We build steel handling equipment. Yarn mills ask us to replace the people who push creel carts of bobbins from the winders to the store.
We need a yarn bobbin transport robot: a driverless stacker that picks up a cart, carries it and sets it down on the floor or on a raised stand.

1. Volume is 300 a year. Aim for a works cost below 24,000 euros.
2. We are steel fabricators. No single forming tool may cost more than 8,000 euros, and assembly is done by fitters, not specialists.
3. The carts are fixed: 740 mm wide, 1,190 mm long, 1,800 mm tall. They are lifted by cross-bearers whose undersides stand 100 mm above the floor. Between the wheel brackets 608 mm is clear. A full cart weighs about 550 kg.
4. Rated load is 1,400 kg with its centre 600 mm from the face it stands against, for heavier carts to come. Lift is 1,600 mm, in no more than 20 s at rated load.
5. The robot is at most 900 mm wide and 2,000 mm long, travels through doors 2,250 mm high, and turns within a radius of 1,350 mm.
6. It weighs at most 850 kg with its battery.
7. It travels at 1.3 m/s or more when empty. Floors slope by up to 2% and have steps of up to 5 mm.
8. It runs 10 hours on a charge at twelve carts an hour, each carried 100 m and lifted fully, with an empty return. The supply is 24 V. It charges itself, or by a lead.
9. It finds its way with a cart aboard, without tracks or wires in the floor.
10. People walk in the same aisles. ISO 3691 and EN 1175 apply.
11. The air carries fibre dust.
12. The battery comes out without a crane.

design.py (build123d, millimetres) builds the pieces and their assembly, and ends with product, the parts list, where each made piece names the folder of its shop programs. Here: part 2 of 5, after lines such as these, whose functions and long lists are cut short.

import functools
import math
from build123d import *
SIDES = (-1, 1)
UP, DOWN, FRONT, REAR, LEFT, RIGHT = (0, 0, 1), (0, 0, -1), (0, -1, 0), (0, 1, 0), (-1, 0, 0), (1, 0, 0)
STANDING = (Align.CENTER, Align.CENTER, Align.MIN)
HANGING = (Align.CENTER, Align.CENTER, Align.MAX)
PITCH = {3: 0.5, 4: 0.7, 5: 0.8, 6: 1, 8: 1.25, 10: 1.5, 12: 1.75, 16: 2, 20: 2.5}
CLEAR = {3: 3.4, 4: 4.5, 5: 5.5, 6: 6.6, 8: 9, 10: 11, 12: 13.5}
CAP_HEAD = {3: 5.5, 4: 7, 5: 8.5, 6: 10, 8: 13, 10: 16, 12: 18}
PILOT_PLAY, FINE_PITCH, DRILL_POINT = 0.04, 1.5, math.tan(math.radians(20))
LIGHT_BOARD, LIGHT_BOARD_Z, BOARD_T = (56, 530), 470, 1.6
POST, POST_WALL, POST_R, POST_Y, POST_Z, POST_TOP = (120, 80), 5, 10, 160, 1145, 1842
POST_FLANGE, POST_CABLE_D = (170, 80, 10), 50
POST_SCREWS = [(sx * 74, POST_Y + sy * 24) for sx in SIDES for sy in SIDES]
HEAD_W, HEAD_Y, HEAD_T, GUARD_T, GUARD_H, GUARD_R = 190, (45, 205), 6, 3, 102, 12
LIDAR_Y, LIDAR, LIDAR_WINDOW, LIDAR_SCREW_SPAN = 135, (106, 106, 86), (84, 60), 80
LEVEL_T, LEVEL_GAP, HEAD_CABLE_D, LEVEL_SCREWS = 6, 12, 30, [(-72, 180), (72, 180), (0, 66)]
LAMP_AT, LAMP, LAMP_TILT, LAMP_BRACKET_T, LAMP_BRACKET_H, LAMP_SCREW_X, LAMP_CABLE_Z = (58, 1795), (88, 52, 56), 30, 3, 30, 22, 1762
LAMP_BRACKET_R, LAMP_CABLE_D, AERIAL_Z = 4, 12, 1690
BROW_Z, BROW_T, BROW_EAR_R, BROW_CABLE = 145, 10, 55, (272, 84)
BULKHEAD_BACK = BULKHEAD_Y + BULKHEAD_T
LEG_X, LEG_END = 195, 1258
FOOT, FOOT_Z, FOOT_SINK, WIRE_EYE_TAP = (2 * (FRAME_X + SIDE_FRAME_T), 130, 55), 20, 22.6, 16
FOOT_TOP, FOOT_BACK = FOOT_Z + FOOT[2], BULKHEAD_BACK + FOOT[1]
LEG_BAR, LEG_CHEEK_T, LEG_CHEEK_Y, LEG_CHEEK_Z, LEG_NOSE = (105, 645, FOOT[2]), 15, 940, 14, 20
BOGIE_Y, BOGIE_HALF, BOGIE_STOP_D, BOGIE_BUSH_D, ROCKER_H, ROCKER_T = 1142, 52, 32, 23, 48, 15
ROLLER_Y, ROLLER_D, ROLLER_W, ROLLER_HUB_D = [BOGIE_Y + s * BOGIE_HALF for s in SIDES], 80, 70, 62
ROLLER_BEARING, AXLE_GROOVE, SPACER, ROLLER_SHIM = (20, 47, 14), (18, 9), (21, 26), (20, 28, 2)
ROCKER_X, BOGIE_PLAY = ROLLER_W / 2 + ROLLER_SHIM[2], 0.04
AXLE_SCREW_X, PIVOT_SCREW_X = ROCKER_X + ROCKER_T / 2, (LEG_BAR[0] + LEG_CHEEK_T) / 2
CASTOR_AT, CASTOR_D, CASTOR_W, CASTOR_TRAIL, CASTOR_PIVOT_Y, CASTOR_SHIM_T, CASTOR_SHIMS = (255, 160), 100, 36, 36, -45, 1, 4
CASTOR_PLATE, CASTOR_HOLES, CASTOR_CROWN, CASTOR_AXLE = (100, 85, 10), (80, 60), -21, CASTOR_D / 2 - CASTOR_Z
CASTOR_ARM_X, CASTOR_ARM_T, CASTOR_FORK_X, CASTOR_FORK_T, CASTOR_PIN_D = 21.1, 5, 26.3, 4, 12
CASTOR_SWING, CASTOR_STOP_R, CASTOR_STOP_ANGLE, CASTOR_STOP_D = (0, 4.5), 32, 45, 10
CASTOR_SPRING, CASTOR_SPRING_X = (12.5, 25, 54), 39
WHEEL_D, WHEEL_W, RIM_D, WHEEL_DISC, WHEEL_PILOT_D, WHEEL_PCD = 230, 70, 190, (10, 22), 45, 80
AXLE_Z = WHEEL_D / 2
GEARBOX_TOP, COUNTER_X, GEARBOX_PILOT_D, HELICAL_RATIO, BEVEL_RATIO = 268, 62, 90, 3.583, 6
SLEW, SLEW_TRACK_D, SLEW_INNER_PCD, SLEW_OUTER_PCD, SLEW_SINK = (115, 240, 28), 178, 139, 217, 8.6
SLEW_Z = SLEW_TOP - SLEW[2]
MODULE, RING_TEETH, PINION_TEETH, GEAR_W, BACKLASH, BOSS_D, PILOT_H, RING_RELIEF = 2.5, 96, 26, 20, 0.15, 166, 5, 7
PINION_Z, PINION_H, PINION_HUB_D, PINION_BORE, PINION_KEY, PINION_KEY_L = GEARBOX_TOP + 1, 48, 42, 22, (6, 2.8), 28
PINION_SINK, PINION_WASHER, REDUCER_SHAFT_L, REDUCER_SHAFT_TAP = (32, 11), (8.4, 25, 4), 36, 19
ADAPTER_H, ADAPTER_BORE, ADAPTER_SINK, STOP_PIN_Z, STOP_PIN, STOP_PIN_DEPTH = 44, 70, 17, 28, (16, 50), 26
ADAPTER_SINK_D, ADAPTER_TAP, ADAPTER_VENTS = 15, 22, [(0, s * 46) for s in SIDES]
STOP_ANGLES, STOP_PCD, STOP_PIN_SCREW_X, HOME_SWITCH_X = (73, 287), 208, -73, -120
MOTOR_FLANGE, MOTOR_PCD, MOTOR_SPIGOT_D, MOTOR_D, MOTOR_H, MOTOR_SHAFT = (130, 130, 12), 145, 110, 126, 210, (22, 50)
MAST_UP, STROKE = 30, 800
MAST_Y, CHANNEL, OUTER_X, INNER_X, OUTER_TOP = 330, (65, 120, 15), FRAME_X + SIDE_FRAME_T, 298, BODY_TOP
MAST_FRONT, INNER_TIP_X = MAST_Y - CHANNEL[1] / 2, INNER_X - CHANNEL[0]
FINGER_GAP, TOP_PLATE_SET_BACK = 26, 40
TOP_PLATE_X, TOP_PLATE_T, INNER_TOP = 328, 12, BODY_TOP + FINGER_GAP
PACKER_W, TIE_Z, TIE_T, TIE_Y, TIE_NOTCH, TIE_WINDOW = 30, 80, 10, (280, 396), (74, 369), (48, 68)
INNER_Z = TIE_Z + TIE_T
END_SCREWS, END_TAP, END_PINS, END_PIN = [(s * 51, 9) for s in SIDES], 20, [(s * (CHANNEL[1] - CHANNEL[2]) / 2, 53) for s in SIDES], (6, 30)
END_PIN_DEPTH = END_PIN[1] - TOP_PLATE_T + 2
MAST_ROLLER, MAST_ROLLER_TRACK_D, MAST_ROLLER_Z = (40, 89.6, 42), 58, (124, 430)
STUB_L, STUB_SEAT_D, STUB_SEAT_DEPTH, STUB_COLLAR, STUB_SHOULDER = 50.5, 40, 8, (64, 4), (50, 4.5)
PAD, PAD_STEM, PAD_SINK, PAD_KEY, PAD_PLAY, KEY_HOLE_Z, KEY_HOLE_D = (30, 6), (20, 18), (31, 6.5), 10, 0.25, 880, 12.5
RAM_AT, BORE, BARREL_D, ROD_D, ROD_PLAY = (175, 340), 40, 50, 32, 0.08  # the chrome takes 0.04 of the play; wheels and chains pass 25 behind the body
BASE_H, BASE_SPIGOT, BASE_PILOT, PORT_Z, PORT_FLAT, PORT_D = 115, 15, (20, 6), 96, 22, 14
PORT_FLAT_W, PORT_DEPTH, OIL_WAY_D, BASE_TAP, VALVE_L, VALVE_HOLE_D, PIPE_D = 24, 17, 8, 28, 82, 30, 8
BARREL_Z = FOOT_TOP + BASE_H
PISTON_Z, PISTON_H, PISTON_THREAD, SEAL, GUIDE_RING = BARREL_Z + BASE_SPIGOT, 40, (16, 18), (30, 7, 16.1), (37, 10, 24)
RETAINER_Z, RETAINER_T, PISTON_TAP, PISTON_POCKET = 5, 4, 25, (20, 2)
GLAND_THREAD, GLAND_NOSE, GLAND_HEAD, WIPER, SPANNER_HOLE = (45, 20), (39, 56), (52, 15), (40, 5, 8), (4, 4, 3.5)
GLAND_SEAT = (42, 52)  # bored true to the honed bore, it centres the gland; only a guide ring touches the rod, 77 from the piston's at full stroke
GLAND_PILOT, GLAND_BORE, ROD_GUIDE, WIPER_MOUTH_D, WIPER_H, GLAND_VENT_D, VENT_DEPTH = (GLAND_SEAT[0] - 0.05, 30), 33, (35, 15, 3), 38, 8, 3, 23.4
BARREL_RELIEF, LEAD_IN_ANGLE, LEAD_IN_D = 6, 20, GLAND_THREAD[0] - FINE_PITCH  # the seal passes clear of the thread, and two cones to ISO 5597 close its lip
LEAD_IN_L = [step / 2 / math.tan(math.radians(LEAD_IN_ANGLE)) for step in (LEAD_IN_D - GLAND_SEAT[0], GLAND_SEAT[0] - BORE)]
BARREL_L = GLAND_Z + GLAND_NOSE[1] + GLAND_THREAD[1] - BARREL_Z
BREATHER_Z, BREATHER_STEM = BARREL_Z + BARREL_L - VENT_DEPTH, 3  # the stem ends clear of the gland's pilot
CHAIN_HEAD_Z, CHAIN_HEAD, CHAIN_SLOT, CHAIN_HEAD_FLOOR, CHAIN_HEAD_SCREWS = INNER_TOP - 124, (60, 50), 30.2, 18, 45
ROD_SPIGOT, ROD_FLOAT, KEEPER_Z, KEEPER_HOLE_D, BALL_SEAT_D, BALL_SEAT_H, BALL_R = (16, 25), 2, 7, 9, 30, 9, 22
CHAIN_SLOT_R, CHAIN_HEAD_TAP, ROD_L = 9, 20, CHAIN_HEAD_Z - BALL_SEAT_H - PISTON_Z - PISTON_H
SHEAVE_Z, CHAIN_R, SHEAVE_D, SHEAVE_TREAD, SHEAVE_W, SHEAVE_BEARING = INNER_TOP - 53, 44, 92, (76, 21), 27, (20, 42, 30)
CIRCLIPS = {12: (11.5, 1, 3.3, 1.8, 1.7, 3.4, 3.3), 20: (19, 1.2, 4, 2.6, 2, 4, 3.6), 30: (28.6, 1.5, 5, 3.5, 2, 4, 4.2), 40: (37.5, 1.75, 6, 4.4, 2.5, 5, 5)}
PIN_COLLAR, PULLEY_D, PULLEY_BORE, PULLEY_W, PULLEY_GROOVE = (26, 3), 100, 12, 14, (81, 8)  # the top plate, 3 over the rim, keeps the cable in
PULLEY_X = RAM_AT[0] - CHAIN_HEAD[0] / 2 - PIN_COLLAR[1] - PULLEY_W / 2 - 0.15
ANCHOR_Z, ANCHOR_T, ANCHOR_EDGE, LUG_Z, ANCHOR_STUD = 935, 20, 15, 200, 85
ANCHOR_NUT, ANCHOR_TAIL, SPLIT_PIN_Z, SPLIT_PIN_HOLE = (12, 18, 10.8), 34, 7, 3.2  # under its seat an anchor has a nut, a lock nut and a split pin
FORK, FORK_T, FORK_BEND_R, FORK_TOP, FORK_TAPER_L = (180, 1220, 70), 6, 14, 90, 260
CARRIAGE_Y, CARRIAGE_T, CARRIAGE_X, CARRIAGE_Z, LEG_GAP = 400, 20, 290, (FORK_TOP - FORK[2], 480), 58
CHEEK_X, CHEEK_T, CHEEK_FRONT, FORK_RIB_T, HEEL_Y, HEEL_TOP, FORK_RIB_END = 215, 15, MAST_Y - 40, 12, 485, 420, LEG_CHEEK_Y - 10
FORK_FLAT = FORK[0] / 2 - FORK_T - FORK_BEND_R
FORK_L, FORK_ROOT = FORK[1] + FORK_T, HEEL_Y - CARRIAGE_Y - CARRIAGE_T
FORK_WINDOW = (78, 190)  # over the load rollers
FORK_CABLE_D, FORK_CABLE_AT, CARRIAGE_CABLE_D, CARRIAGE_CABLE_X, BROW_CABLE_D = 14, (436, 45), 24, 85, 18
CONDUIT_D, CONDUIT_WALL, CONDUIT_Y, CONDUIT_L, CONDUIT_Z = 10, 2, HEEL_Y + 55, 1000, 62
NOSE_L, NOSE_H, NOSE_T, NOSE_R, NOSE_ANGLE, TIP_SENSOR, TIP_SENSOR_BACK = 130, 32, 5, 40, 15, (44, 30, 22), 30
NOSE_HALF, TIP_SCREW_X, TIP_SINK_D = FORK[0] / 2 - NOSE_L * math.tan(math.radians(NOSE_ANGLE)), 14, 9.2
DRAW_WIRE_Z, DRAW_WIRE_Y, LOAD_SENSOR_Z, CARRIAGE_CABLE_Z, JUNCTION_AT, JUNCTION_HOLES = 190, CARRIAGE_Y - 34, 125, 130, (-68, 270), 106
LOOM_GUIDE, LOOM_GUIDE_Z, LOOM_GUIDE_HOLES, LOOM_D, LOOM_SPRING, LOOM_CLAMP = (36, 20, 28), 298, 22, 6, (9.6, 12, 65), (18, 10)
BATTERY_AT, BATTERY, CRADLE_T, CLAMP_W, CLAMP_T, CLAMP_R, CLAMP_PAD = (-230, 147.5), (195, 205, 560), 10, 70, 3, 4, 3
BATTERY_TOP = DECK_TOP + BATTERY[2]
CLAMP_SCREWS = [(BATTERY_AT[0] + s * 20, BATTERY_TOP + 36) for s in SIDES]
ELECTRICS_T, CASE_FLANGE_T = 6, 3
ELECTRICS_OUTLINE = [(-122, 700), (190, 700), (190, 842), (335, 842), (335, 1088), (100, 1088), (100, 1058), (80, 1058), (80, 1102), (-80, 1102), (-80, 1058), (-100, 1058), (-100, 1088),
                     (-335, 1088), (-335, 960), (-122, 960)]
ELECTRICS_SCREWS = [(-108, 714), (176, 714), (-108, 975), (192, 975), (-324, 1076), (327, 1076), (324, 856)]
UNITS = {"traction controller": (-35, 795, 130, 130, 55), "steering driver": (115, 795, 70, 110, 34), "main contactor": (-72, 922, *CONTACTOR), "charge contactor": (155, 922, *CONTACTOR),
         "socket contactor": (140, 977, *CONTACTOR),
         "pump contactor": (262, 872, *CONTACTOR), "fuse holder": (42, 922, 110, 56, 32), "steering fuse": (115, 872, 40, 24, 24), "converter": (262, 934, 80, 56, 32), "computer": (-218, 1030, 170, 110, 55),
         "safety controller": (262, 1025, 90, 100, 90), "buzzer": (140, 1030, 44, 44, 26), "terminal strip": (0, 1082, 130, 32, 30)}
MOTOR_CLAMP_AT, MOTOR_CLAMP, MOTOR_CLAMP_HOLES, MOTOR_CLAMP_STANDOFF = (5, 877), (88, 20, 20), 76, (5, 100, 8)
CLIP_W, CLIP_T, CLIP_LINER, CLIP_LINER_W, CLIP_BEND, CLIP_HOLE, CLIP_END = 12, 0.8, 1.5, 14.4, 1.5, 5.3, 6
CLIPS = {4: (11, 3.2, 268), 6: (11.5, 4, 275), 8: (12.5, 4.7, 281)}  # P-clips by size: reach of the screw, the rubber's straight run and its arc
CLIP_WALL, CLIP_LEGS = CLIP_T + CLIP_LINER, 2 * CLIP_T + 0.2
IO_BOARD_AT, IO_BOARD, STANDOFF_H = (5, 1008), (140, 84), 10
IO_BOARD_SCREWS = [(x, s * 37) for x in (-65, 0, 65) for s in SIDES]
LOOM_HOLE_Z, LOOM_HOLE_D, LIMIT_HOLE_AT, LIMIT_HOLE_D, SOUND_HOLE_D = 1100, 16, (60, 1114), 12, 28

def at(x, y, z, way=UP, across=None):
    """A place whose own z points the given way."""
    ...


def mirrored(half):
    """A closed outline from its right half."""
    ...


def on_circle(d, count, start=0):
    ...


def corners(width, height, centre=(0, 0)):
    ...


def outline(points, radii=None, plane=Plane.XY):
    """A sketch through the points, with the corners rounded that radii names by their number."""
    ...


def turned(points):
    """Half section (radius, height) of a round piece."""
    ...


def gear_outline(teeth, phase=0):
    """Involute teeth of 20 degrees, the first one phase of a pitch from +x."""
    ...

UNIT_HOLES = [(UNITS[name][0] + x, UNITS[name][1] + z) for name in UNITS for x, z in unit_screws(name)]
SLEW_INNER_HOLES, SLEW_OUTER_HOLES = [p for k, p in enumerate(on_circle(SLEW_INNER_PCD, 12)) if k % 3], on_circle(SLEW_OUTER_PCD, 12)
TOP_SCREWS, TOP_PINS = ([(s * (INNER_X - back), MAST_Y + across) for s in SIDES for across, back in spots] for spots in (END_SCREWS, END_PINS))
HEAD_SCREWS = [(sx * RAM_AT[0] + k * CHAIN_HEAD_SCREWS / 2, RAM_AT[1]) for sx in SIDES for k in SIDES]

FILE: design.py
def make_foot_bar():
    with BuildPart() as bar:
        with Locations((0, BULKHEAD_BACK + FOOT[1] / 2)):
            Box(*FOOT, align=STANDING)
        seats = [(s * RAM_AT[0], RAM_AT[1]) for s in SIDES]
        with Locations(Plane.XY.offset(FOOT[2])):
            with Locations(*seats):
                Hole(BASE_PILOT[0] / 2, BASE_PILOT[1] + 1)
                with Locations((0, 0, -BASE_PILOT[1] - 1)):
                    CounterSinkHole(CLEAR[10] / 2, BASE_PILOT[0] / 2, FOOT[2], counter_sink_angle=118)
            with Locations((0, DRAW_WIRE_Y)):
                Hole(6 / 2, WIRE_EYE_TAP)
        with Locations(*[at(x, y, 0, DOWN) for x, y in seats]):
            CounterSinkHole(CLEAR[10] / 2, FOOT_SINK / 2, counter_sink_angle=90)
    return bar.part


def make_leg_bar():
    with BuildPart() as bar:
        Box(*LEG_BAR, align=(Align.CENTER, Align.MIN, Align.MIN))
    return bar.part


def make_leg_cheek():
    low, bar_end = LEG_CHEEK_Z, FOOT_BACK + LEG_BAR[1]
    points = [(LEG_CHEEK_Y, FOOT_Z), (bar_end - 35, FOOT_Z), (bar_end, low), (LEG_END - 22, low), (LEG_END, low + 20), (LEG_END, FOOT_TOP - 14), (LEG_END - 16, FOOT_TOP), (LEG_CHEEK_Y, FOOT_TOP)]
    with BuildPart() as cheek:
        extrude(outline(points, {3: 20, 6: 15}), LEG_CHEEK_T)
        with Locations((BOGIE_Y, ROLLER_D / 2)):
            Hole(ROLLER_BEARING[0] / 2)
            with GridLocations(2 * BOGIE_HALF, 0, 2, 1):
                Hole(BOGIE_STOP_D / 2)  # the roller axles go in through these, and their ends stop the bogie in them
        with Locations(at(BOGIE_Y, FOOT_TOP, LEG_CHEEK_T / 2, REAR)):
            Hole(8 / 2, FOOT_TOP - ROLLER_D / 2)  # set screw
    return cheek.part


def make_bogie_rocker():
    with BuildPart() as rocker:
        with BuildSketch():
            RectangleRounded(2 * BOGIE_HALF + ROCKER_H, ROCKER_H, 18)
        extrude(amount=ROCKER_T)
        Hole(BOGIE_BUSH_D / 2)
        with GridLocations(2 * BOGIE_HALF, 0, 2, 1):
            Hole(ROLLER_BEARING[0] / 2)
        with Locations(*[at(s * BOGIE_HALF, ROCKER_H / 2, ROCKER_T / 2, REAR) for s in SIDES]):
            Hole(8 / 2, ROCKER_H / 2)
    return rocker.part


def make_leg_nose():
    with BuildPart() as bar:
        Box(LEG_BAR[0], LEG_NOSE, LEG_NOSE)
    return bar.part


def grooved_axle(d, middle):
    """Half section of an axle through a leg, with a groove for a set screw that far to each side."""
    r, end, (groove_d, groove_w) = d / 2, LEG_BAR[0] / 2 + LEG_CHEEK_T, AXLE_GROOVE
    half = [(r, middle - groove_w / 2), (groove_d / 2, middle - groove_w / 2), (groove_d / 2, middle + groove_w / 2), (r, middle + groove_w / 2), (r, end - 1), (r - 1, end), (0, end)]
    return turned(half + [(x, -z) for x, z in reversed(half)])


def make_roller_axle():
    with BuildPart() as axle:
        revolve(grooved_axle(ROLLER_BEARING[0] - 0.02, AXLE_SCREW_X), Axis.Z)
    return axle.part


def make_bogie_pin():
    with BuildPart() as pin:
        revolve(grooved_axle(ROLLER_BEARING[0] - BOGIE_PLAY, PIVOT_SCREW_X), Axis.Z)
    return pin.part


def make_roller_spacer():
    with BuildPart() as spacer:
        Cylinder(SPACER[1] / 2, ROLLER_W - 2 * ROLLER_BEARING[2])
        Hole(SPACER[0] / 2)
    return spacer.part


# ---- Steering

def make_ring_gear():
    boss = SLEW_Z - GEARBOX_TOP
    pilot_r = (SLEW[0] - PILOT_PLAY) / 2
    bore_r = GEARBOX_PILOT_D / 2
    with BuildPart() as gear:
        extrude(gear_outline(RING_TEETH), GEAR_W, dir=UP)
        revolve(turned([(0, GEAR_W), (BOSS_D / 2, GEAR_W), (BOSS_D / 2, boss), (pilot_r, boss), (pilot_r, boss + PILOT_H - 1), (pilot_r - 1, boss + PILOT_H), (0, boss + PILOT_H)]), Axis.Z)
        revolve(turned([(0, 0), (bore_r + 1, 0), (bore_r, 1), (bore_r, boss + PILOT_H), (0, boss + PILOT_H)]), Axis.Z, mode=Mode.SUBTRACT)
        with Locations((0, 0, boss + PILOT_H)):
            Hole(bore_r + 2, RING_RELIEF)
        with Locations(*SLEW_INNER_HOLES):
            Hole(CLEAR[8] / 2)
    return gear.part


def make_steering_pinion():
    with BuildPart() as pinion:
        extrude(gear_outline(PINION_TEETH, 0.5), GEAR_W, dir=UP)
        revolve(turned([(0, GEAR_W), (PINION_HUB_D / 2, GEAR_W), (PINION_HUB_D / 2, PINION_H - 1), (PINION_HUB_D / 2 - 1, PINION_H), (0, PINION_H)]), Axis.Z)
        Hole(PINION_BORE / 2)
        Box(PINION_BORE / 2 + PINION_KEY[1], PINION_KEY[0], PINION_H, align=(Align.MIN, Align.CENTER, Align.MIN), mode=Mode.SUBTRACT)  # keyway, DIN 6885
        with Locations(at(0, 0, 0, DOWN)):
            Hole(PINION_SINK[0] / 2, PINION_SINK[1])  # for the end washer, which draws the pinion against the shaft's shoulder
    return pinion.part


def make_motor_adapter():
    pilot_r, r, seat_r, bore_r = (SLEW[0] - PILOT_PLAY) / 2, BOSS_D / 2, MOTOR_SPIGOT_D / 2, ADAPTER_BORE / 2
    section = [(bore_r, -PILOT_H), (pilot_r - 1, -PILOT_H), (pilot_r, 1 - PILOT_H), (pilot_r, 0), (r, 0), (r, ADAPTER_H - 1), (r - 1, ADAPTER_H),
               (seat_r + 1, ADAPTER_H), (seat_r, ADAPTER_H - 1), (seat_r, ADAPTER_H - PILOT_H), (bore_r, ADAPTER_H - PILOT_H)]
    with BuildPart() as adapter:
        revolve(turned(section), Axis.Z)
        with Locations(Plane.XY.offset(ADAPTER_H)):
            with Locations(*SLEW_INNER_HOLES):
                CounterBoreHole(CLEAR[8] / 2, ADAPTER_SINK_D / 2, ADAPTER_SINK)
            with Locations(*on_circle(MOTOR_PCD, 4, 45)):
                Hole(8 / 2, ADAPTER_TAP)
        with Locations(*ADAPTER_VENTS):
            Hole(CLEAR[6] / 2)
        with Locations(at(-r, 0, STOP_PIN_Z, LEFT)):
            Hole(STOP_PIN[0] / 2, STOP_PIN_DEPTH + 1)
        with Locations((STOP_PIN_SCREW_X, 0, ADAPTER_H)):
            Hole(6 / 2, ADAPTER_H - STOP_PIN_Z)
    return adapter.part


# ---- Mast and lift

def channel_section():
    """Mast channel, its back on the x axis and its flanges toward +y."""
    flange, back, wall = CHANNEL
    return outline(mirrored([(back / 2, 0), (back / 2, flange), (back / 2 - wall, flange), (back / 2 - wall, wall)]))


def make_outer_channel():
    with BuildPart() as channel:
        extrude(channel_section(), OUTER_TOP - FOOT_TOP)
        with Locations(at(0, CHANNEL[2], KEY_HOLE_Z - FOOT_TOP, REAR)):
            CounterSinkHole(KEY_HOLE_D / 2, KEY_HOLE_D / 2 + 1, counter_sink_angle=90)
    return channel.part


def make_inner_channel():
    with BuildPart() as channel:
        extrude(channel_section(), INNER_TOP - INNER_Z)
        with Locations(*[at(0, 0, z - INNER_Z, FRONT) for z in MAST_ROLLER_Z]):
            Hole(STUB_SEAT_D / 2, STUB_SEAT_DEPTH)  # blind, so that no weld lies in the thrust pads' track
        with Locations(at(0, CHANNEL[2], KEY_HOLE_Z - INNER_Z, REAR)):
            CounterSinkHole(KEY_HOLE_D / 2, KEY_HOLE_D / 2 + 1, counter_sink_angle=90)
        with Locations((0, 0, INNER_TOP - INNER_Z)):
            with Locations(*END_SCREWS):
                Hole(8 / 2, END_TAP)
            with Locations(*END_PINS):
                Hole(END_PIN[0] / 2, END_PIN_DEPTH)
    return channel.part


def make_mast_packer():  # flush with the flange's tip, so that both its seams lie open
    with BuildPart() as strip:
        Box(PACKER_W, MAST_FRONT - BULKHEAD_BACK, OUTER_TOP - FOOT_TOP - 20, align=(Align.CENTER, Align.MIN, Align.MIN))
    return strip.part


def make_mast_tie():
    (front, back), (notch_w, notch_y), x = TIE_Y, TIE_NOTCH, RAM_AT[0]
    half = [(x - notch_w / 2, front), (x - notch_w / 2, notch_y), (x + notch_w / 2, notch_y), (x + notch_w / 2, MAST_FRONT), (INNER_X, MAST_FRONT), (INNER_X, back)]
    with BuildPart() as tie:
        extrude(outline(mirrored(half), {1: 10, 2: 10, 9: 10, 10: 10}), TIE_T)
        with BuildSketch():
            with Locations(*[(s * (CHEEK_X + CHEEK_T + STUB_SHOULDER[1] + MAST_ROLLER[2] / 2), MAST_Y) for s in SIDES]):
                RectangleRounded(*TIE_WINDOW, 5)  # the carriage's lower rollers dip in here
        extrude(amount=TIE_T, mode=Mode.SUBTRACT)
        with Locations((0, DRAW_WIRE_Y)):
            Hole(13)
    return tie.part


def make_top_plate():
    with BuildPart() as plate:
        with BuildSketch():
            with Locations((0, MAST_Y)):
                RectangleRounded(2 * TOP_PLATE_X, CHANNEL[1], 4)
            with Locations((0, MAST_FRONT)):
                RectangleRounded(2 * INNER_TIP_X, 2 * TOP_PLATE_SET_BACK, 10, mode=Mode.SUBTRACT)
        extrude(amount=TOP_PLATE_T)
        with Locations(*TOP_SCREWS, *HEAD_SCREWS):
            Hole(CLEAR[8] / 2)
        with Locations(*TOP_PINS):
            Hole(END_PIN[0] / 2)
    return plate.part


def make_stub_axle():
    r, (collar_d, collar_h), (shoulder_d, shoulder_h) = MAST_ROLLER[0] / 2 - 0.01, STUB_COLLAR, STUB_SHOULDER
    spigot_r, spigot = STUB_SEAT_D / 2 - 0.05, 0.5 - STUB_SEAT_DEPTH
    groove_d, clip_t = CIRCLIPS[MAST_ROLLER[0]][:2]
    near = shoulder_h + MAST_ROLLER[2]
    far = near + clip_t + 0.1
    section = [(0, spigot), (spigot_r - 1, spigot), (spigot_r, spigot + 1), (spigot_r, 0), (collar_d / 2, 0), (collar_d / 2, collar_h), (shoulder_d / 2, collar_h), (shoulder_d / 2, shoulder_h),
               (r, shoulder_h), (r, near), (groove_d / 2, near), (groove_d / 2, far), (r, far), (r, STUB_L - 0.5), (r - 0.5, STUB_L), (0, STUB_L)]
    with BuildPart() as stub:
        revolve(turned(section), Axis.Z)
        with Locations((0, 0, STUB_L)):
            CounterBoreHole(PAD_STEM[0] / 2, PAD_SINK[0] / 2, PAD_SINK[1])
    return stub.part


def make_thrust_pad():
    r, (d, length) = PAD[0] / 2, PAD_STEM
    relief = d / 2 - 0.75 * PITCH[d]
    with BuildPart() as pad:
        revolve(turned([(0, -length), (d / 2 - 1.8, -length), (d / 2, 1.8 - length), (d / 2, -4), (relief, -4), (relief, 0), (r, 0), (r, PAD[1] - 0.6), (r - 0.6, PAD[1]), (0, PAD[1])]), Axis.Z)
        with BuildSketch():
            RegularPolygon(PAD_KEY / 2, 6, major_radius=False)
        extrude(amount=length, both=True, mode=Mode.SUBTRACT)  # for the key; it also holds grease
    return pad.part


def make_anchor_bracket():  # it stands clear of the barrel, so that the cylinder can lean with the mast
    with BuildPart() as bracket:
        extrude(outline(mirrored([(35, BULKHEAD_BACK - RAM_AT[1]), (22, ANCHOR_EDGE - CHAIN_R)])), ANCHOR_T)
        with Locations((0, -CHAIN_R)):
            Hole(CLEAR[12] / 2)
    return bracket.part


def make_cylinder_base():
    r, spigot_r, pilot_r, top = BARREL_D / 2, BORE / 2 - 0.05, BASE_PILOT[0] / 2 - 0.05, BASE_H + BASE_SPIGOT
    section = [(0, -BASE_PILOT[1]), (pilot_r - 1, -BASE_PILOT[1]), (pilot_r, 1 - BASE_PILOT[1]), (pilot_r, 0), (r, 0), (r, BASE_H), (spigot_r, BASE_H), (spigot_r, top - 1), (spigot_r - 1, top), (0, top)]
    with BuildPart() as base:
        revolve(turned(section), Axis.Z)
        with Locations(at(0, -PORT_FLAT, PORT_Z, FRONT)):
            Box(BARREL_D, PORT_FLAT_W, 10, align=STANDING, mode=Mode.SUBTRACT)
            Hole(PORT_D / 2, PORT_DEPTH)  # oil port M14 x 1.5, ISO 9974
            Hole(OIL_WAY_D / 2, PORT_FLAT + OIL_WAY_D / 2)
        with Locations((0, 0, top)):
            Hole(OIL_WAY_D / 2, top - PORT_Z + OIL_WAY_D / 2)
        with Locations(at(0, 0, -BASE_PILOT[1], DOWN)):
            Hole(10 / 2, BASE_TAP)
    return base.part


def make_cylinder_barrel():
    with BuildPart() as barrel:
        Cylinder(BARREL_D / 2, BARREL_L, align=STANDING)
        Hole(BORE / 2)
        with Locations((0, 0, BARREL_L)):
            Hole(GLAND_THREAD[0] / 2, GLAND_THREAD[1] + BARREL_RELIEF)
            Hole(GLAND_SEAT[0] / 2, GLAND_SEAT[1])
        with Locations((0, 0, BARREL_L - GLAND_THREAD[1] - BARREL_RELIEF)):
            Cone(GLAND_SEAT[0] / 2, LEAD_IN_D / 2, LEAD_IN_L[0], align=HANGING, mode=Mode.SUBTRACT)
        with Locations((0, 0, BARREL_L - GLAND_SEAT[1])):
            Cone(BORE / 2, GLAND_SEAT[0] / 2, LEAD_IN_L[1], align=HANGING, mode=Mode.SUBTRACT)
        with Locations(at(-BARREL_D / 2, 0, BREATHER_Z - BARREL_Z, LEFT)):
            Hole(5 / 2, BARREL_D / 2)  # the rod side breathes here
    return barrel.part


def make_cylinder_gland():
    (thread_d, thread_l), (head_d, head_h), (wiper_d, wiper_w, wiper_z), r = GLAND_THREAD, GLAND_HEAD, WIPER, GLAND_BORE / 2
    nose_r, end = GLAND_NOSE[0] / 2, -thread_l - GLAND_NOSE[1]  # the nose stops the piston well short of the rod's guide
    pilot_r, pilot_end, (ring_d, ring_w, ring_depth), mouth_r = GLAND_PILOT[0] / 2, -thread_l - GLAND_PILOT[1], ROD_GUIDE, WIPER_MOUTH_D / 2
    section = [(r, end), (nose_r - 0.5, end), (nose_r, end + 0.5), (nose_r, pilot_end - 2), (pilot_r, pilot_end), (pilot_r, -thread_l),
               (thread_d / 2, 1.5 - thread_l), (thread_d / 2, -3), (thread_d / 2 - 1.2, -3), (thread_d / 2 - 1.2, 0), (head_d / 2, 0),
               (head_d / 2, head_h - 1), (head_d / 2 - 1, head_h), (mouth_r, head_h), (mouth_r, wiper_z + wiper_w), (wiper_d / 2, wiper_z + wiper_w), (wiper_d / 2, wiper_z), (r, wiper_z),
               (r, -ring_depth), (ring_d / 2, -ring_depth), (ring_d / 2, -ring_depth - ring_w - 0.3), (r, -ring_depth - ring_w - 0.3)]
    with BuildPart() as gland:
        revolve(turned(section), Axis.Z)
        with Locations(at(-pilot_r, 0, -VENT_DEPTH, LEFT)):
            Hole(GLAND_VENT_D / 2, pilot_r)  # the rod side's air passes the pilot through here
        with Locations(*[at(s * head_d / 2, 0, SPANNER_HOLE[2], (s, 0, 0)) for s in SIDES]):
            Hole(SPANNER_HOLE[0] / 2, SPANNER_HOLE[1])  # for a hook spanner
    return gland.part


def make_piston():
    r, (seal_d, _, shoulder), (ring_d, ring_w, ring_z) = BORE / 2 - 0.25, SEAL, GUIDE_RING  # only the guide ring touches the bore
    stem_r, groove_r = seal_d / 2 - 0.02, CIRCLIPS[seal_d][0] / 2
    pocket_r, pocket_h = PISTON_POCKET[0] / 2, PISTON_POCKET[1]  # a drilled pocket lets the oil under the seated piston
    section = [(0, pocket_h + pocket_r * DRILL_POINT), (pocket_r, pocket_h), (pocket_r, 0),
               (stem_r - 1, 0), (stem_r, 1), (stem_r, RETAINER_Z - 1.6), (groove_r, RETAINER_Z - 1.6), (groove_r, RETAINER_Z), (stem_r, RETAINER_Z), (stem_r, shoulder), (r, shoulder),
               (r, ring_z), (ring_d / 2, ring_z), (ring_d / 2, ring_z + ring_w + 0.3), (r, ring_z + ring_w + 0.3), (r, PISTON_H - 1), (r - 1, PISTON_H), (0, PISTON_H)]
    with BuildPart() as piston:
        revolve(turned(section), Axis.Z)
        with Locations((0, 0, PISTON_H)):
            Hole(PISTON_THREAD[0] / 2, PISTON_TAP)
    return piston.part


def make_seal_retainer():
    with BuildPart() as ring:
        Cylinder(BORE / 2 - 1, RETAINER_T, align=STANDING)
        Hole(SEAL[0] / 2 + 0.25)
    return ring.part


def make_piston_rod():
    r, (d, reach), spigot_r, top = (ROD_D - ROD_PLAY) / 2, PISTON_THREAD, ROD_SPIGOT[0] / 2, ROD_L + ROD_SPIGOT[1]
    relief = d / 2 - 0.75 * PITCH[d]
    section = [(0, -reach), (d / 2 - 1.8, -reach), (d / 2, 1.8 - reach), (d / 2, -5), (relief, -5), (relief, 0), (r - 1, 0), (r, 2), (r, ROD_L - 2), (r - 1, ROD_L),
               (spigot_r, ROD_L), (spigot_r, top - 1), (spigot_r - 1, top), (0, top)]
    with BuildPart() as rod:
        revolve(turned(section), Axis.Z)
        with Locations(at(0, 0, ROD_L + BALL_SEAT_H + KEEPER_Z, REAR)):
            Hole(KEEPER_HOLE_D / 2)  # the keeper screw passes with play
    return rod.part


def make_chain_head():
    height = INNER_TOP - CHAIN_HEAD_Z
    with BuildPart() as head:
        Box(*CHAIN_HEAD, height, align=STANDING)
        with BuildSketch(Plane.XZ):
            with Locations((0, CHAIN_HEAD_FLOOR)):
                RectangleRounded(CHAIN_SLOT, 2 * height, CHAIN_SLOT_R, align=(Align.CENTER, Align.MIN))
        extrude(amount=CHAIN_HEAD[1], both=True, mode=Mode.SUBTRACT)
        with Locations(at(0, 0, SHEAVE_Z - CHAIN_HEAD_Z, RIGHT)):
            Hole(SHEAVE_BEARING[0] / 2)
        with Locations(at(0, 0, 0, DOWN)):
            Hole(ROD_SPIGOT[0] / 2 + ROD_FLOAT, CHAIN_HEAD_FLOOR + 10)
        with Locations(at(0, CHAIN_HEAD[1] / 2, KEEPER_Z, REAR)):
            CounterBoreHole(5 / 2, CLEAR[5] / 2, CHAIN_HEAD[1] / 2)
        with Locations(*[(s * CHAIN_HEAD_SCREWS / 2, 0, height) for s in SIDES]):
            Hole(8 / 2, CHAIN_HEAD_TAP)
        with Locations(at(CHAIN_HEAD_SCREWS / 2, CHAIN_HEAD[1] / 2, SHEAVE_Z - CHAIN_HEAD_Z, REAR)):
            Hole(6 / 2, CHAIN_HEAD[1] / 2)  # set screw for the pin
    return head.part


def grooved_wheel(d, bore, width, tread_d, tread_w):
    half = [(bore / 2, width / 2 - 0.5), (bore / 2 + 0.5, width / 2), (d / 2 - 0.5, width / 2), (d / 2, width / 2 - 0.5), (d / 2, tread_w / 2), (tread_d / 2, tread_w / 2)]
    return turned(half + [(r, -z) for r, z in reversed(half)])


def make_chain_wheel():
    with BuildPart() as wheel:
        revolve(grooved_wheel(SHEAVE_D, SHEAVE_BEARING[1] - 0.03, SHEAVE_W, *SHEAVE_TREAD), Axis.Z)  # P7 seat; the chain head's cheeks keep the wheel on it
    return wheel.part


def make_cable_pulley():
    with BuildPart() as wheel:
        revolve(grooved_wheel(PULLEY_D, PULLEY_BORE, PULLEY_W, *PULLEY_GROOVE), Axis.Z)
    return wheel.part


def make_chain_wheel_pin():
    r, journal_r, (collar_d, collar_h), width = SHEAVE_BEARING[0] / 2 - 0.01, PULLEY_BORE / 2 - 0.05, PIN_COLLAR, CHAIN_HEAD[0]
    clip = -collar_h - PULLEY_W - 0.3
    section = [(0, clip - 3.5), (journal_r - 0.5, clip - 3.5), (journal_r, clip - 3), (journal_r, clip - 1.1), (5.75, clip - 1.1), (5.75, clip), (journal_r, clip), (journal_r, -collar_h),
               (collar_d / 2, -collar_h), (collar_d / 2, 0), (r, 0), (r, width + 0.2), (9.5, width + 0.2), (9.5, width + 1.5), (r, width + 1.5), (r, width + 3.5), (r - 1, width + 4.5), (0, width + 4.5)]
    with BuildPart() as pin:
        revolve(turned(section), Axis.Z)
    return pin.part

# ---- Carriage and forks

def make_carriage_plate():
    low, high = CARRIAGE_Z
    under = FORK_TOP - FORK_T
    half = [(LEG_X - LEG_GAP, low), (LEG_X - LEG_GAP, under), (LEG_X + LEG_GAP, under), (LEG_X + LEG_GAP, low), (CARRIAGE_X, low), (CARRIAGE_X, high)]
    with BuildPart() as plate:
        extrude(outline(mirrored(half), {1: 6, 2: 6, 5: 25, 6: 25, 9: 6, 10: 6}), CARRIAGE_T)
        with Locations(*[(s * CARRIAGE_CABLE_X, CARRIAGE_CABLE_Z) for s in SIDES]):
            Hole(CARRIAGE_CABLE_D / 2)
        with Locations(*[(s * PULLEY_X + k * LOOM_GUIDE_HOLES / 2, LOOM_GUIDE_Z) for s in SIDES for k in SIDES]):
            Hole(5 / 2)
        with Locations(*[p for s in SIDES for p in ((s * 40, DRAW_WIRE_Z - 25), (s * 24, LOAD_SENSOR_Z), (JUNCTION_AT[0] + s * JUNCTION_HOLES / 2, JUNCTION_AT[1]))]):
            Hole(5 / 2)
    return plate.part


def make_carriage_cheek():
    top = INNER_TOP - STROKE
    with BuildPart() as cheek:
        extrude(outline([(CHEEK_FRONT, INNER_Z), (CARRIAGE_Y, INNER_Z), (CARRIAGE_Y, top), (CHEEK_FRONT, top)], {0: 10, 3: 10}), CHEEK_T)
        with Locations(*[(MAST_Y, z) for z in MAST_ROLLER_Z]):
            Hole(STUB_SEAT_D / 2)
    return cheek.part


def make_anchor_lug():
    back = CARRIAGE_Y - RAM_AT[1] - CHAIN_R
    with BuildPart() as lug:
        extrude(outline(mirrored([(18, -ANCHOR_EDGE), (30, back)])), ANCHOR_T)
        Hole(CLEAR[12] / 2)
    return lug.part


def make_fork_rib():
    back, low, under = CARRIAGE_Y + CARRIAGE_T, FORK_TOP - FORK[2], FORK_TOP - FORK_T
    points = [(back, low), (FORK_RIB_END - 200, low), (FORK_RIB_END, under - 20), (FORK_RIB_END, under), (back, under)]
    with BuildPart() as rib:
        extrude(outline(points), FORK_RIB_T)
    return rib.part


def make_heel_rib():
    back = HEEL_Y - FORK_ROOT
    with BuildPart() as rib:
        extrude(outline([(back, FORK_TOP), (HEEL_Y, FORK_TOP), (HEEL_Y, HEEL_TOP), (back, HEEL_TOP + 40)]), FORK_RIB_T)
    return rib.part


def make_heel_plate():
    with BuildPart() as plate:
        Box(2 * FORK_FLAT - 10, HEEL_TOP - FORK_TOP, FORK_T, align=(Align.CENTER, Align.MIN, Align.MIN))
    return plate.part


def make_fork():
    width, _, height = FORK
    end = FORK_L - NOSE_L
    with BuildPart() as fork:
        with BuildSketch(Plane.XZ.offset(FORK_ROOT)):
            RectangleRounded(width, 4 * height, FORK_BEND_R + FORK_T, align=(Align.CENTER, Align.MAX))
            with Locations((0, -FORK_T)):
                RectangleRounded(width - 2 * FORK_T, 4 * height, FORK_BEND_R, align=(Align.CENTER, Align.MAX), mode=Mode.SUBTRACT)
        extrude(amount=-FORK_ROOT - end)
        side = outline([(-FORK_ROOT, 1), (-FORK_ROOT, -height), (end - FORK_TAPER_L, -height), (end, -FORK_T - NOSE_H), (end, 1)], plane=Plane.YZ)
        extrude(side, width, both=True, mode=Mode.INTERSECT)
        with BuildSketch():
            with Locations((0, BOGIE_Y - HEEL_Y)):
                RectangleRounded(*FORK_WINDOW, 20)
        extrude(amount=-FORK_T, mode=Mode.SUBTRACT)
        with Locations(at(0, FORK_CABLE_AT[0] - HEEL_Y, FORK_CABLE_AT[1] - FORK_TOP, RIGHT)):
            Hole(FORK_CABLE_D / 2)
    return fork.part


def make_fork_tip():
    with BuildPart() as tip:
        extrude(outline(mirrored([(FORK[0] / 2, -NOSE_L), (NOSE_HALF, 0)]), dict.fromkeys((1, 2), NOSE_R + NOSE_T)), FORK_T)
        with Locations(*[(s * TIP_SCREW_X, -TIP_SENSOR_BACK, FORK_T) for s in SIDES]):
            CounterSinkHole(CLEAR[4] / 2, TIP_SINK_D / 2, counter_sink_angle=90)
    return tip.part


def make_fork_nose():  # it flares to the fork's full width, and so leads it in
    slant = math.radians(NOSE_ANGLE)
    end = NOSE_L - NOSE_T * math.sin(slant)
    edge = NOSE_HALF + end * math.tan(slant)
    half = [(NOSE_HALF - NOSE_T * math.tan(math.pi / 4 - slant / 2), -NOSE_T), (edge - NOSE_T * math.cos(slant), -NOSE_L), (edge, -end), (NOSE_HALF, 0)]
    with BuildPart() as nose:
        extrude(outline(mirrored(half), {0: NOSE_R, 3: NOSE_R + NOSE_T, 4: NOSE_R + NOSE_T, 7: NOSE_R}), -NOSE_H)
        with Locations(at(0, 0, -13, REAR)):
            Hole(7, NOSE_T)  # the tip sensor looks through here
    return nose.part


def make_fork_conduit():
    with BuildPart() as tube:
        Cylinder(CONDUIT_D / 2, CONDUIT_L, align=STANDING)
        Hole(CONDUIT_D / 2 - CONDUIT_WALL)
    return tube.part


# ---- Post and electrics

def make_post():
    with BuildPart() as post:
        with BuildSketch():
            RectangleRounded(*POST, POST_R)
            RectangleRounded(POST[0] - 2 * POST_WALL, POST[1] - 2 * POST_WALL, POST_R - POST_WALL, mode=Mode.SUBTRACT)
        extrude(amount=POST_TOP - POST_Z)
        with Locations(*[at(s * LAMP_SCREW_X, -POST[1] / 2, LAMP_AT[1] - POST_Z, FRONT) for s in SIDES]):
            Hole(5 / 2, POST_WALL)
        with Locations(at(0, -POST[1] / 2, LAMP_CABLE_Z - POST_Z, FRONT)):
            Hole(LAMP_CABLE_D / 2, POST_WALL)
        with Locations(at(POST[0] / 2, 0, AERIAL_Z - POST_Z, RIGHT)):
            Hole(8 / 2, POST_WALL)
    return post.part


def make_post_flange():
    with BuildPart() as flange:
        with BuildSketch():
            with Locations((0, POST_Y)):
                RectangleRounded(*POST_FLANGE[:2], 4)
                Circle(POST_CABLE_D / 2, mode=Mode.SUBTRACT)
        extrude(amount=POST_FLANGE[2])
        with Locations(*POST_SCREWS):
            Hole(CLEAR[8] / 2)
    return flange.part


def make_head_plate():
    with BuildPart() as plate:
        extrude(outline(mirrored([(HEAD_W / 2, HEAD_Y[0]), (HEAD_W / 2, HEAD_Y[1])]), {0: 8, 1: GUARD_R + GUARD_T, 2: GUARD_R + GUARD_T, 3: 8}), HEAD_T)
        with Locations((0, POST_Y)):
            Hole(HEAD_CABLE_D / 2)
        with Locations(*LEVEL_SCREWS):
            Hole(6 / 2)
    return plate.part


def make_head_guard():
    front, back = HEAD_Y[0] + 8, HEAD_Y[1]
    with BuildPart() as guard:
        with BuildSketch():
            with Locations((0, back)):
                RectangleRounded(HEAD_W, 400, GUARD_R + GUARD_T, align=(Align.CENTER, Align.MAX))
            with Locations((0, back - GUARD_T)):
                RectangleRounded(HEAD_W - 2 * GUARD_T, 400, GUARD_R, align=(Align.CENTER, Align.MAX), mode=Mode.SUBTRACT)
        extrude(amount=GUARD_H)
        side = outline([(front, 0), (back, 0), (back, GUARD_H), (front + 25, GUARD_H), (front, GUARD_H - 25)], {3: 15, 4: 15}, Plane.YZ)
        extrude(side, HEAD_W, both=True, mode=Mode.INTERSECT)
    return guard.part


def make_levelling_plate():
    with BuildPart() as plate:
        extrude(outline(mirrored([(58, 54), (84, 160), (84, 194)]), dict.fromkeys(range(6), 8)), LEVEL_T)
        with Locations((0, POST_Y)):
            Hole(HEAD_CABLE_D / 2)
        with Locations(*LEVEL_SCREWS):
            Hole(CLEAR[6] / 2)
        with Locations(*corners(LIDAR_SCREW_SPAN, LIDAR_SCREW_SPAN, (0, LIDAR_Y))):
            Hole(CLEAR[5] / 2)
    return plate.part


def make_lamp_bracket():
    t, reach = LAMP_BRACKET_T, POST_Y - POST[1] / 2 - LAMP_AT[0]
    with BuildPart() as bracket:
        with BuildSketch():
            RectangleRounded(LAMP[0] + 2 * t, 400, LAMP_BRACKET_R + t, align=(Align.CENTER, Align.MAX))
            with Locations((0, -t)):
                RectangleRounded(LAMP[0], 400, LAMP_BRACKET_R, align=(Align.CENTER, Align.MAX), mode=Mode.SUBTRACT)
        extrude(amount=LAMP_BRACKET_H / 2, both=True)
        with BuildSketch(Plane.YZ):
            SlotCenterToCenter(2 * reach, LAMP_BRACKET_H)
        extrude(amount=LAMP[0], both=True, mode=Mode.INTERSECT)
        with Locations(at(0, -reach, 0, RIGHT)):
            Hole(CLEAR[6] / 2)
        with Locations(*[at(s * LAMP_SCREW_X, 0, 0, REAR) for s in SIDES]):
            Hole(CLEAR[5] / 2, t)
    return bracket.part


def make_battery_clamp():
    t, r, depth = CLAMP_T, CLAMP_R, BATTERY[1]
    points = [(0, 0), (0, 50), (-t, 50), (-t, t), (-depth - t - r, t), (-depth - t - r, -26), (-depth - r, -26), (-depth - r, 0)]
    with BuildPart() as clamp:
        extrude(outline(points, {0: r + t, 3: r, 4: r + t, 7: r}, Plane.YZ), CLAMP_W / 2, both=True)
        with Locations(*[at(x - BATTERY_AT[0], 0, z - BATTERY_TOP - CLAMP_PAD, REAR) for x, z in CLAMP_SCREWS]):
            Hole(CLEAR[8] / 2 + 0.5, t)
    return clamp.part


def make_electrics_plate():
    with BuildPart() as plate:
        extrude(outline(ELECTRICS_OUTLINE, dict.fromkeys(range(len(ELECTRICS_OUTLINE)), 6)), ELECTRICS_T)
        with Locations(*ELECTRICS_SCREWS):
            Hole(CLEAR[6] / 2 + 0.2)
        with Locations(*UNIT_HOLES):
            Hole(4 / 2)
        with Locations(UNITS["buzzer"][:2]):
            Hole(SOUND_HOLE_D / 2)
        with Locations(MOTOR_CLAMP_AT), GridLocations(MOTOR_CLAMP_HOLES, 0, 2, 1):
            Hole(5 / 2)
        with Locations(IO_BOARD_AT), Locations(*IO_BOARD_SCREWS):
            Hole(3 / 2)
    return plate.part


def make_io_board():
    with BuildPart() as board:
        Box(*IO_BOARD, BOARD_T, align=STANDING)
        with Locations(*IO_BOARD_SCREWS):
            Hole(1.6)
    return board.part


# ---- Standard parts

def make_cap_screw(d, length):
    with BuildPart() as screw:
        Cylinder(CAP_HEAD[d] / 2, d, align=STANDING)
        Cylinder(d / 2, length, align=HANGING)
        with BuildSketch(Plane.XY.offset(d)):
            RegularPolygon(0.4 * d, 6, major_radius=False)
        extrude(amount=-0.55 * d, mode=Mode.SUBTRACT)
    return screw.part


def make_button_screw(d, length):
    head, height = {4: 7.6, 5: 9.5, 6: 10.5}[d] / 2, 0.55 * d
    with BuildPart() as screw:
        revolve(turned([(0, -length), (d / 2, -length), (d / 2, 0), (head, 0), (head, 0.2 * height), (0.8 * head, 0.65 * height), (0.45 * head, height), (0, height)]), Axis.Z)
        with BuildSketch(Plane.XY.offset(height)):
            RegularPolygon(0.3 * d, 6, major_radius=False)
        extrude(amount=-0.6 * height, mode=Mode.SUBTRACT)
    return screw.part


def make_countersunk_screw(d, length):
    with BuildPart() as screw:
        revolve(turned([(0, -length), (d / 2, -length), (d / 2, -0.62 * d), (1.12 * d, 0), (0, 0)]), Axis.Z)
        with BuildSketch():
            RegularPolygon(0.3 * d, 6, major_radius=False)
        extrude(amount=-0.4 * d, mode=Mode.SUBTRACT)
    return screw.part


def make_tapping_screw():
    with BuildPart() as screw:
        revolve(turned([(0, -9.5), (1.45, -7.2), (1.45, 0), (2.75, 0), (2.75, 1.4), (1.8, 2.4), (0, 2.4)]), Axis.Z)
    return screw.part


def make_set_screw(d, length):
    with BuildPart() as screw:
        revolve(turned([(0, -length), (d / 2 - 0.6, -length), (d / 2, 0.6 - length), (d / 2, 0), (0, 0)]), Axis.Z)
        with BuildSketch():
            RegularPolygon(d / 4, 6, major_radius=False)
        extrude(amount=-0.55 * d, mode=Mode.SUBTRACT)
    return screw.part


def make_nut(d, flats, height):
    with BuildPart() as nut:
        with BuildSketch():
            RegularPolygon(flats / 2, 6, major_radius=False)
            Circle(d / 2, mode=Mode.SUBTRACT)
        extrude(amount=height)
    return nut.part


def make_ring(bore, outside, height):
    with BuildPart() as ring:
        Cylinder(outside / 2, height, align=STANDING)
        Hole(bore / 2)
    return ring.part


def make_circlip(shaft):
    groove, thickness, lug, width, hole, lug_w, gap = CIRCLIPS[shaft]
    inner, across = groove / 2, (gap + lug_w) / 2
    with BuildPart() as clip:
        with BuildSketch() as flat:
            with Locations((0, 0.2 * width)):
                Circle(inner + 0.8 * width)
            with Locations(*[(s * across, -0.6 * inner) for s in SIDES]):
                Rectangle(lug_w, inner + lug, align=(Align.CENTER, Align.MAX))
            Circle(inner + lug, mode=Mode.INTERSECT)
            Circle(inner, mode=Mode.SUBTRACT)
            Rectangle(gap, inner + 2 * lug, align=(Align.CENTER, Align.MAX), mode=Mode.SUBTRACT)
            fillet(flat.vertices(), 0.15 * width)
            with Locations(*[(s * across, -math.sqrt((inner + lug - hole) ** 2 - across ** 2)) for s in SIDES]):
                Circle(hole / 2, mode=Mode.SUBTRACT)
        extrude(amount=thickness)
    return clip.part


def make_key(width, length):
    with BuildPart() as key:
        with BuildSketch():
            SlotOverall(length, width)
        extrude(amount=width)
    return key.part


def make_dowel():
    with BuildPart() as pin:
        Cylinder(STOP_PIN[0] / 2, STOP_PIN[1], align=STANDING)
        chamfer(pin.edges().filter_by(GeomType.CIRCLE), 1.5)
    return pin.part


def make_spring_pin():  # ISO 8752, its slot in the line of the load
    d, length = END_PIN
    with BuildPart() as pin:
        Cylinder(d / 2, length, align=HANGING)
        chamfer(pin.edges().filter_by(GeomType.CIRCLE), 1.3, 0.6)
        Hole(d / 2 - 1.2)
        Box(d, 0.7, length, align=(Align.MIN, Align.CENTER, Align.MAX), mode=Mode.SUBTRACT)
    return pin.part


def make_split_pin():  # ISO 1234, 3.2 x 20, opened behind the anchor's stud
    d, stud, gap, eye_r, eye_z, turn = 2.8, ANCHOR_NUT[0], 0.03, 1.4, 3.6, math.radians(60)
    foot_r = (eye_z ** 2 + gap ** 2 - eye_r ** 2) / (2 * (eye_r - gap))
    x, z = (foot_r + gap) * eye_r / (foot_r + eye_r), foot_r * eye_z / (foot_r + eye_r)
    with BuildPart() as pin:
        for s, length in ((1, 23.2), (-1, 20)):
            with BuildSketch() as wire:
                Circle(d / 2)
                with Locations((s * (gap - d), 0)):
                    Rectangle(2 * d, 2 * d, mode=Mode.SUBTRACT)
            knee, tail = (s * (gap + d - d * math.cos(turn)), -stud - d * math.sin(turn)), length - stud - d * turn
            with BuildLine(Plane.XZ) as leg:
                Line((s * gap, 0), (s * gap, -stud))
                TangentArc((s * gap, -stud), knee, tangent=(0, -1))
                Line(knee, (knee[0] + s * tail * math.sin(turn), knee[1] - tail * math.cos(turn)))
            sweep(wire.sketch, path=leg.line)
        with BuildLine(Plane.XZ) as eye:
            foot = TangentArc((-gap, 0), (-x, z), tangent=(0, 1))
            loop = TangentArc((-x, z), (x, z), tangent=foot % 1)
            TangentArc((x, z), (gap, 0), tangent=loop % 1)
        sweep(wire.sketch, path=eye.line)
    return pin.part


def make_standoff(d, height, flats):
    with BuildPart() as standoff:
        with BuildSketch():
            RegularPolygon(flats / 2, 6, major_radius=False)
        extrude(amount=height)
        Cylinder(d / 2, 6, align=HANGING)
        with Locations((0, 0, height)):
            Hole(d / 2, 3 * d - 2)
    return standoff.part


def make_spherical_washer():  # DIN 6319 C, its flat side down
    with BuildPart() as washer:
        with Locations((0, 0, 7 - BALL_R)):
            Sphere(BALL_R)
        Cylinder(BALL_SEAT_D / 2, BALL_SEAT_H, align=STANDING, mode=Mode.INTERSECT)
        Hole(17 / 2)
    return washer.part


def make_conical_seat():  # DIN 6319 D, placed as it lies on its washer
    slope = math.radians(30)
    apex, rim = 7 - BALL_R + BALL_R / math.cos(slope), BALL_SEAT_H - 6.2
    section = [(19 / 2, apex - 19 / 2 * math.tan(slope)), ((apex - rim) / math.tan(slope), rim), (BALL_SEAT_D / 2, rim), (BALL_SEAT_D / 2, BALL_SEAT_H), (19 / 2, BALL_SEAT_H)]
    with BuildPart() as seat:
        revolve(turned(section), Axis.Z)
    return seat.part


def make_p_clip_band(d):
    r, bend, end = d / 2 + CLIP_LINER + CLIP_T / 2, CLIP_BEND + CLIP_T / 2, CLIPS[d][0] + CLIP_END
    middle, upper = r + CLIP_T / 2, CLIP_LEGS - CLIP_T / 2
    fall = math.degrees(math.asin((middle - upper - bend) / (r + bend)))
    knee = (r + bend) * math.cos(math.radians(fall))
    with BuildPart() as band:
        with BuildLine(Plane.XZ) as path:
            Line((end, CLIP_T / 2), (0, CLIP_T / 2))
            CenterArc((0, middle), r, -90, -270 - fall)
            CenterArc((knee, upper + bend), bend, 180 - fall, 90 + fall)
            Line((knee, upper), (end, upper))
        with BuildSketch(Plane((end, 0, CLIP_T / 2), x_dir=REAR, z_dir=LEFT)):
            Rectangle(CLIP_W, CLIP_T)
        sweep(path=path.line)
        with Locations((CLIPS[d][0], 0)):
            Hole(CLIP_HOLE / 2)
        fillet(band.edges().filter_by(Axis.Z).group_by(Axis.X)[-1], 0.4 * CLIP_W)
    return band.part


def make_p_clip_liner(d):
    _, run, arc = CLIPS[d]
    with BuildPart() as liner:
        with BuildSketch(Plane.YZ) as channel:
            with Locations((0, (CLIP_WALL - 0.8) / 2)):
                Rectangle(CLIP_LINER_W, CLIP_WALL + 0.8)
            with Locations((0, CLIP_T / 2)):
                Rectangle(CLIP_W + 0.1, CLIP_T + 0.1, mode=Mode.SUBTRACT)
            with Locations((0, -0.5)):
                Rectangle(CLIP_W - 4, 1.2, mode=Mode.SUBTRACT)
        extrude(amount=run)
        revolve(channel.sketch, axis=Axis((0, 0, d / 2 + CLIP_WALL), REAR), revolution_arc=arc)
        split(bisect_by=Plane.XY)  # the screw presses the lips flat
    return liner.part


def make_eye_bolt(d, length, collar, ring, eye):
    with BuildPart() as bolt:
        Cylinder(d / 2, length, align=HANGING)
        Cone(collar / 2, collar / 3, collar / 3, align=STANDING)
        with Locations((0, 0, ring / 2 - 1 + d / 8)):
            Torus((ring + eye) / 4, (ring - eye) / 4, rotation=(90, 0, 0))
    return bolt.part


def make_grommet(hole, wall, bore):
    r, h = hole / 2, wall / 2
    with BuildPart() as grommet:
        revolve(turned([(bore / 2, -h - 2.5), (r - 0.5, -h - 2.5), (r + 0.6, -h), (r, -h), (r, h), (r + 2, h), (r + 2, h + 1.5), (bore / 2, h + 1.5)]), Axis.Z)
    return grommet.part


def race(d, track_d, width, roller, gap=0):
    """Half section of a bearing ring from d to the track; the rollers are drawn as a ridge on the inner ring."""
    r, track, edge = d / 2, track_d / 2 + gap, 0.8 if d < track_d else -0.8
    half = [(track, roller), (track, width / 2), (r + edge, width / 2), (r, width / 2 - 0.8)]
    return turned([(x, -z) for x, z in reversed(half)] + [(track + roller, 0)] + half)


def make_inner_race(bore, track_d, width):
    with BuildPart() as ring:
        revolve(race(bore, track_d, width, 2.5), Axis.Z)
    return ring.part


def make_outer_race(outside, track_d, width):
    with BuildPart() as ring:
        revolve(race(outside, track_d, width - 1, 2.5, 0.04), Axis.Z)
    return ring.part


# ---- Wheels

def make_load_roller_hub():
    r, w, seat_r, seat = ROLLER_HUB_D / 2, ROLLER_W / 2, (ROLLER_BEARING[1] - 0.012) / 2, ROLLER_W / 2 - ROLLER_BEARING[2]
    half = [(seat_r - 3, seat), (seat_r, seat), (seat_r, w), (r, w)]
    with BuildPart() as hub:
        revolve(turned(half + [(x, -z) for x, z in reversed(half)]), Axis.Z)
    return hub.part


def make_tyre(outside, bore, width):
    with BuildPart() as tyre:
        Cylinder(outside / 2, width)
        fillet(tyre.edges().filter_by(GeomType.CIRCLE), 4)
        Hole(bore / 2)
    return tyre.part


def make_drive_rim():
    r, w, (near, far) = RIM_D / 2, WHEEL_W / 2, WHEEL_DISC
    with BuildPart() as rim:
        revolve(turned([(WHEEL_PILOT_D / 2, near), (r - 12, near), (r - 8, -w), (r, -w), (r, w), (r - 9, w), (r - 12, far), (WHEEL_PILOT_D / 2, far)]), Axis.Z)
        with Locations(*on_circle(WHEEL_PCD, 5)):
            Hole(CLEAR[12] / 2)
    return rim.part


def make_castor_plate():
    t = CASTOR_PLATE[2]
    with BuildPart() as plate:
        with BuildSketch():
            RectangleRounded(*CASTOR_PLATE[:2], 8)
            with GridLocations(*CASTOR_HOLES, 2, 2):
                Circle(8 / 2, mode=Mode.SUBTRACT)
        extrude(amount=-t)
        revolve(turned([(0, -t), (30, -t), (30, -12), (7, -12), (7, CASTOR_CROWN - 0.1), (11, CASTOR_CROWN - 0.1), (11, CASTOR_CROWN - 3), (0, CASTOR_CROWN - 3)]), Axis.Z)  # upper race and king pin
    return plate.part


def castor_stop():
    """Where the arm's stop pin lies, seen from the side."""
    y, z = on_circle(2 * CASTOR_STOP_R, 1, CASTOR_STOP_ANGLE)[0]
    return CASTOR_PIVOT_Y + y, CASTOR_AXLE + z


def make_castor_fork():
    outer, front, low = CASTOR_FORK_X + CASTOR_FORK_T, CASTOR_PIVOT_Y - 13, CASTOR_AXLE - 13
    side = outline([(front, CASTOR_CROWN), (front, low), (front + 28, low), (-4, -78), (12, CASTOR_CROWN)], {1: 12, 2: 12}, Plane.YZ)
    crown = outline(mirrored([(outer, front), (outer, -10), (CASTOR_SPRING_X + 15, 18), (CASTOR_SPRING_X + 15, CASTOR_TRAIL + 16)]), {3: 14, 4: 14}, Plane.XY.offset(CASTOR_CROWN))
    with BuildPart() as fork:
        extrude(side, outer, both=True)
        Box(2 * CASTOR_FORK_X, 2 * CASTOR_D, BROW_Z, align=HANGING, mode=Mode.SUBTRACT)
        extrude(crown, CASTOR_FORK_T)
        with Locations((0, 0, -12.05)):
            Cylinder(30, 5, align=HANGING)
        Hole(7.05)
        with BuildSketch(Plane.YZ):
            with BuildLine() as swing:
                CenterArc((CASTOR_PIVOT_Y, CASTOR_AXLE), CASTOR_STOP_R, CASTOR_STOP_ANGLE, CASTOR_SWING[1])
            SlotArc(swing.edge(), CASTOR_STOP_D + 0.1)
        extrude(amount=outer, both=True, mode=Mode.SUBTRACT)
        with Locations(at(0, CASTOR_PIVOT_Y, CASTOR_AXLE, RIGHT)):
            Cylinder(CASTOR_PIN_D / 2, 2 * outer + 8)
        with Locations(*[(s * CASTOR_SPRING_X, CASTOR_TRAIL, CASTOR_CROWN) for s in SIDES]):
            Cone(4.5, 6, 6, align=HANGING)  # spring seats
    return fork.part


def make_castor_arm():
    outer, seat = CASTOR_ARM_X + CASTOR_ARM_T, CASTOR_CROWN - CASTOR_SPRING[2]
    front, back, (stop_y, stop_z) = CASTOR_PIVOT_Y - 12, CASTOR_TRAIL + 12, castor_stop()
    side = [(front, CASTOR_AXLE - 12), (back, CASTOR_AXLE - 12), (back, CASTOR_AXLE + 10), (CASTOR_TRAIL - 16, CASTOR_AXLE + 12), (stop_y, stop_z + 13), (front, CASTOR_AXLE + 8)]
    with BuildPart() as arm:
        extrude(outline(side, dict.fromkeys((0, 1, 4, 5), 10), Plane.YZ), outer, both=True)
        Box(2 * CASTOR_ARM_X, 2 * CASTOR_D, BROW_Z, align=HANGING, mode=Mode.SUBTRACT)
        with Locations(at(0, CASTOR_PIVOT_Y, CASTOR_AXLE, RIGHT)):
            Cylinder(10, 2 * outer)
            Hole(CASTOR_PIN_D / 2 + 0.04)
        with Locations(at(0, CASTOR_TRAIL, CASTOR_AXLE, RIGHT)):
            Cylinder(CASTOR_PIN_D / 2, 2 * outer)
        with Locations(*[at(s * outer, stop_y, stop_z, (s, 0, 0)) for s in SIDES]):
            Cylinder(CASTOR_STOP_D / 2, CASTOR_FORK_T + 2, align=STANDING)
        with Locations(*[(s * CASTOR_SPRING_X, CASTOR_TRAIL, seat) for s in SIDES]):
            Cylinder(15, seat - CASTOR_AXLE, align=HANGING)
            Cone(6, 4.5, 6, align=STANDING)  # spring seats
    return arm.part


def make_castor_wheel():
    with BuildPart() as wheel:
        Cylinder(CASTOR_D / 2, CASTOR_W)
        fillet(wheel.edges().filter_by(GeomType.CIRCLE), 6)
        Cylinder(16, CASTOR_W + 6)
        Hole(CASTOR_PIN_D / 2 + 0.04)
    return wheel.part


# ---- Drive unit; heights of the gearbox are taken from the floor

def make_gearbox_housing():
    with BuildPart() as housing:
        with Locations(at(38, 0, AXLE_Z, RIGHT)):
            Cylinder(70, 70, align=STANDING)
        fillet(housing.edges().group_by(Axis.X)[-1], 12)
        with BuildSketch(Plane.XY.offset(AXLE_Z + 30)):
            with Locations((69, 0)):
                RectangleRounded(61, 80, 14)
        extrude(amount=90)
        with BuildSketch(Plane.XY.offset(GEARBOX_TOP)):
            Circle(88)
            with Locations((COUNTER_X, 0)):
                Circle(57)
        extrude(amount=-35)
        with Locations((0, 0, GEARBOX_TOP)):
            Cylinder((GEARBOX_PILOT_D - PILOT_PLAY) / 2, 6, align=STANDING)
            with Locations(*SLEW_INNER_HOLES):
                Hole(8 / 2, 14.5)
        # oil room, with the seats of the three shafts
        for x, r, low, high in ((0, 18.04, 251, 280), (0, 20, 238, 251), (COUNTER_X, 50, 238, 251), (COUNTER_X, 9.04, 190, 238), (COUNTER_X, 14, 160, 190)):
            with Locations((x, 0, low)):
                Cylinder(r, high - low, align=STANDING, mode=Mode.SUBTRACT)
        for r, start, end in ((34, 38, 50), (61, 50, 88), (26, 88, 103)):
            with Locations(at(start, 0, AXLE_Z, RIGHT)):
                Cylinder(r, end - start, align=STANDING, mode=Mode.SUBTRACT)
    return housing.part
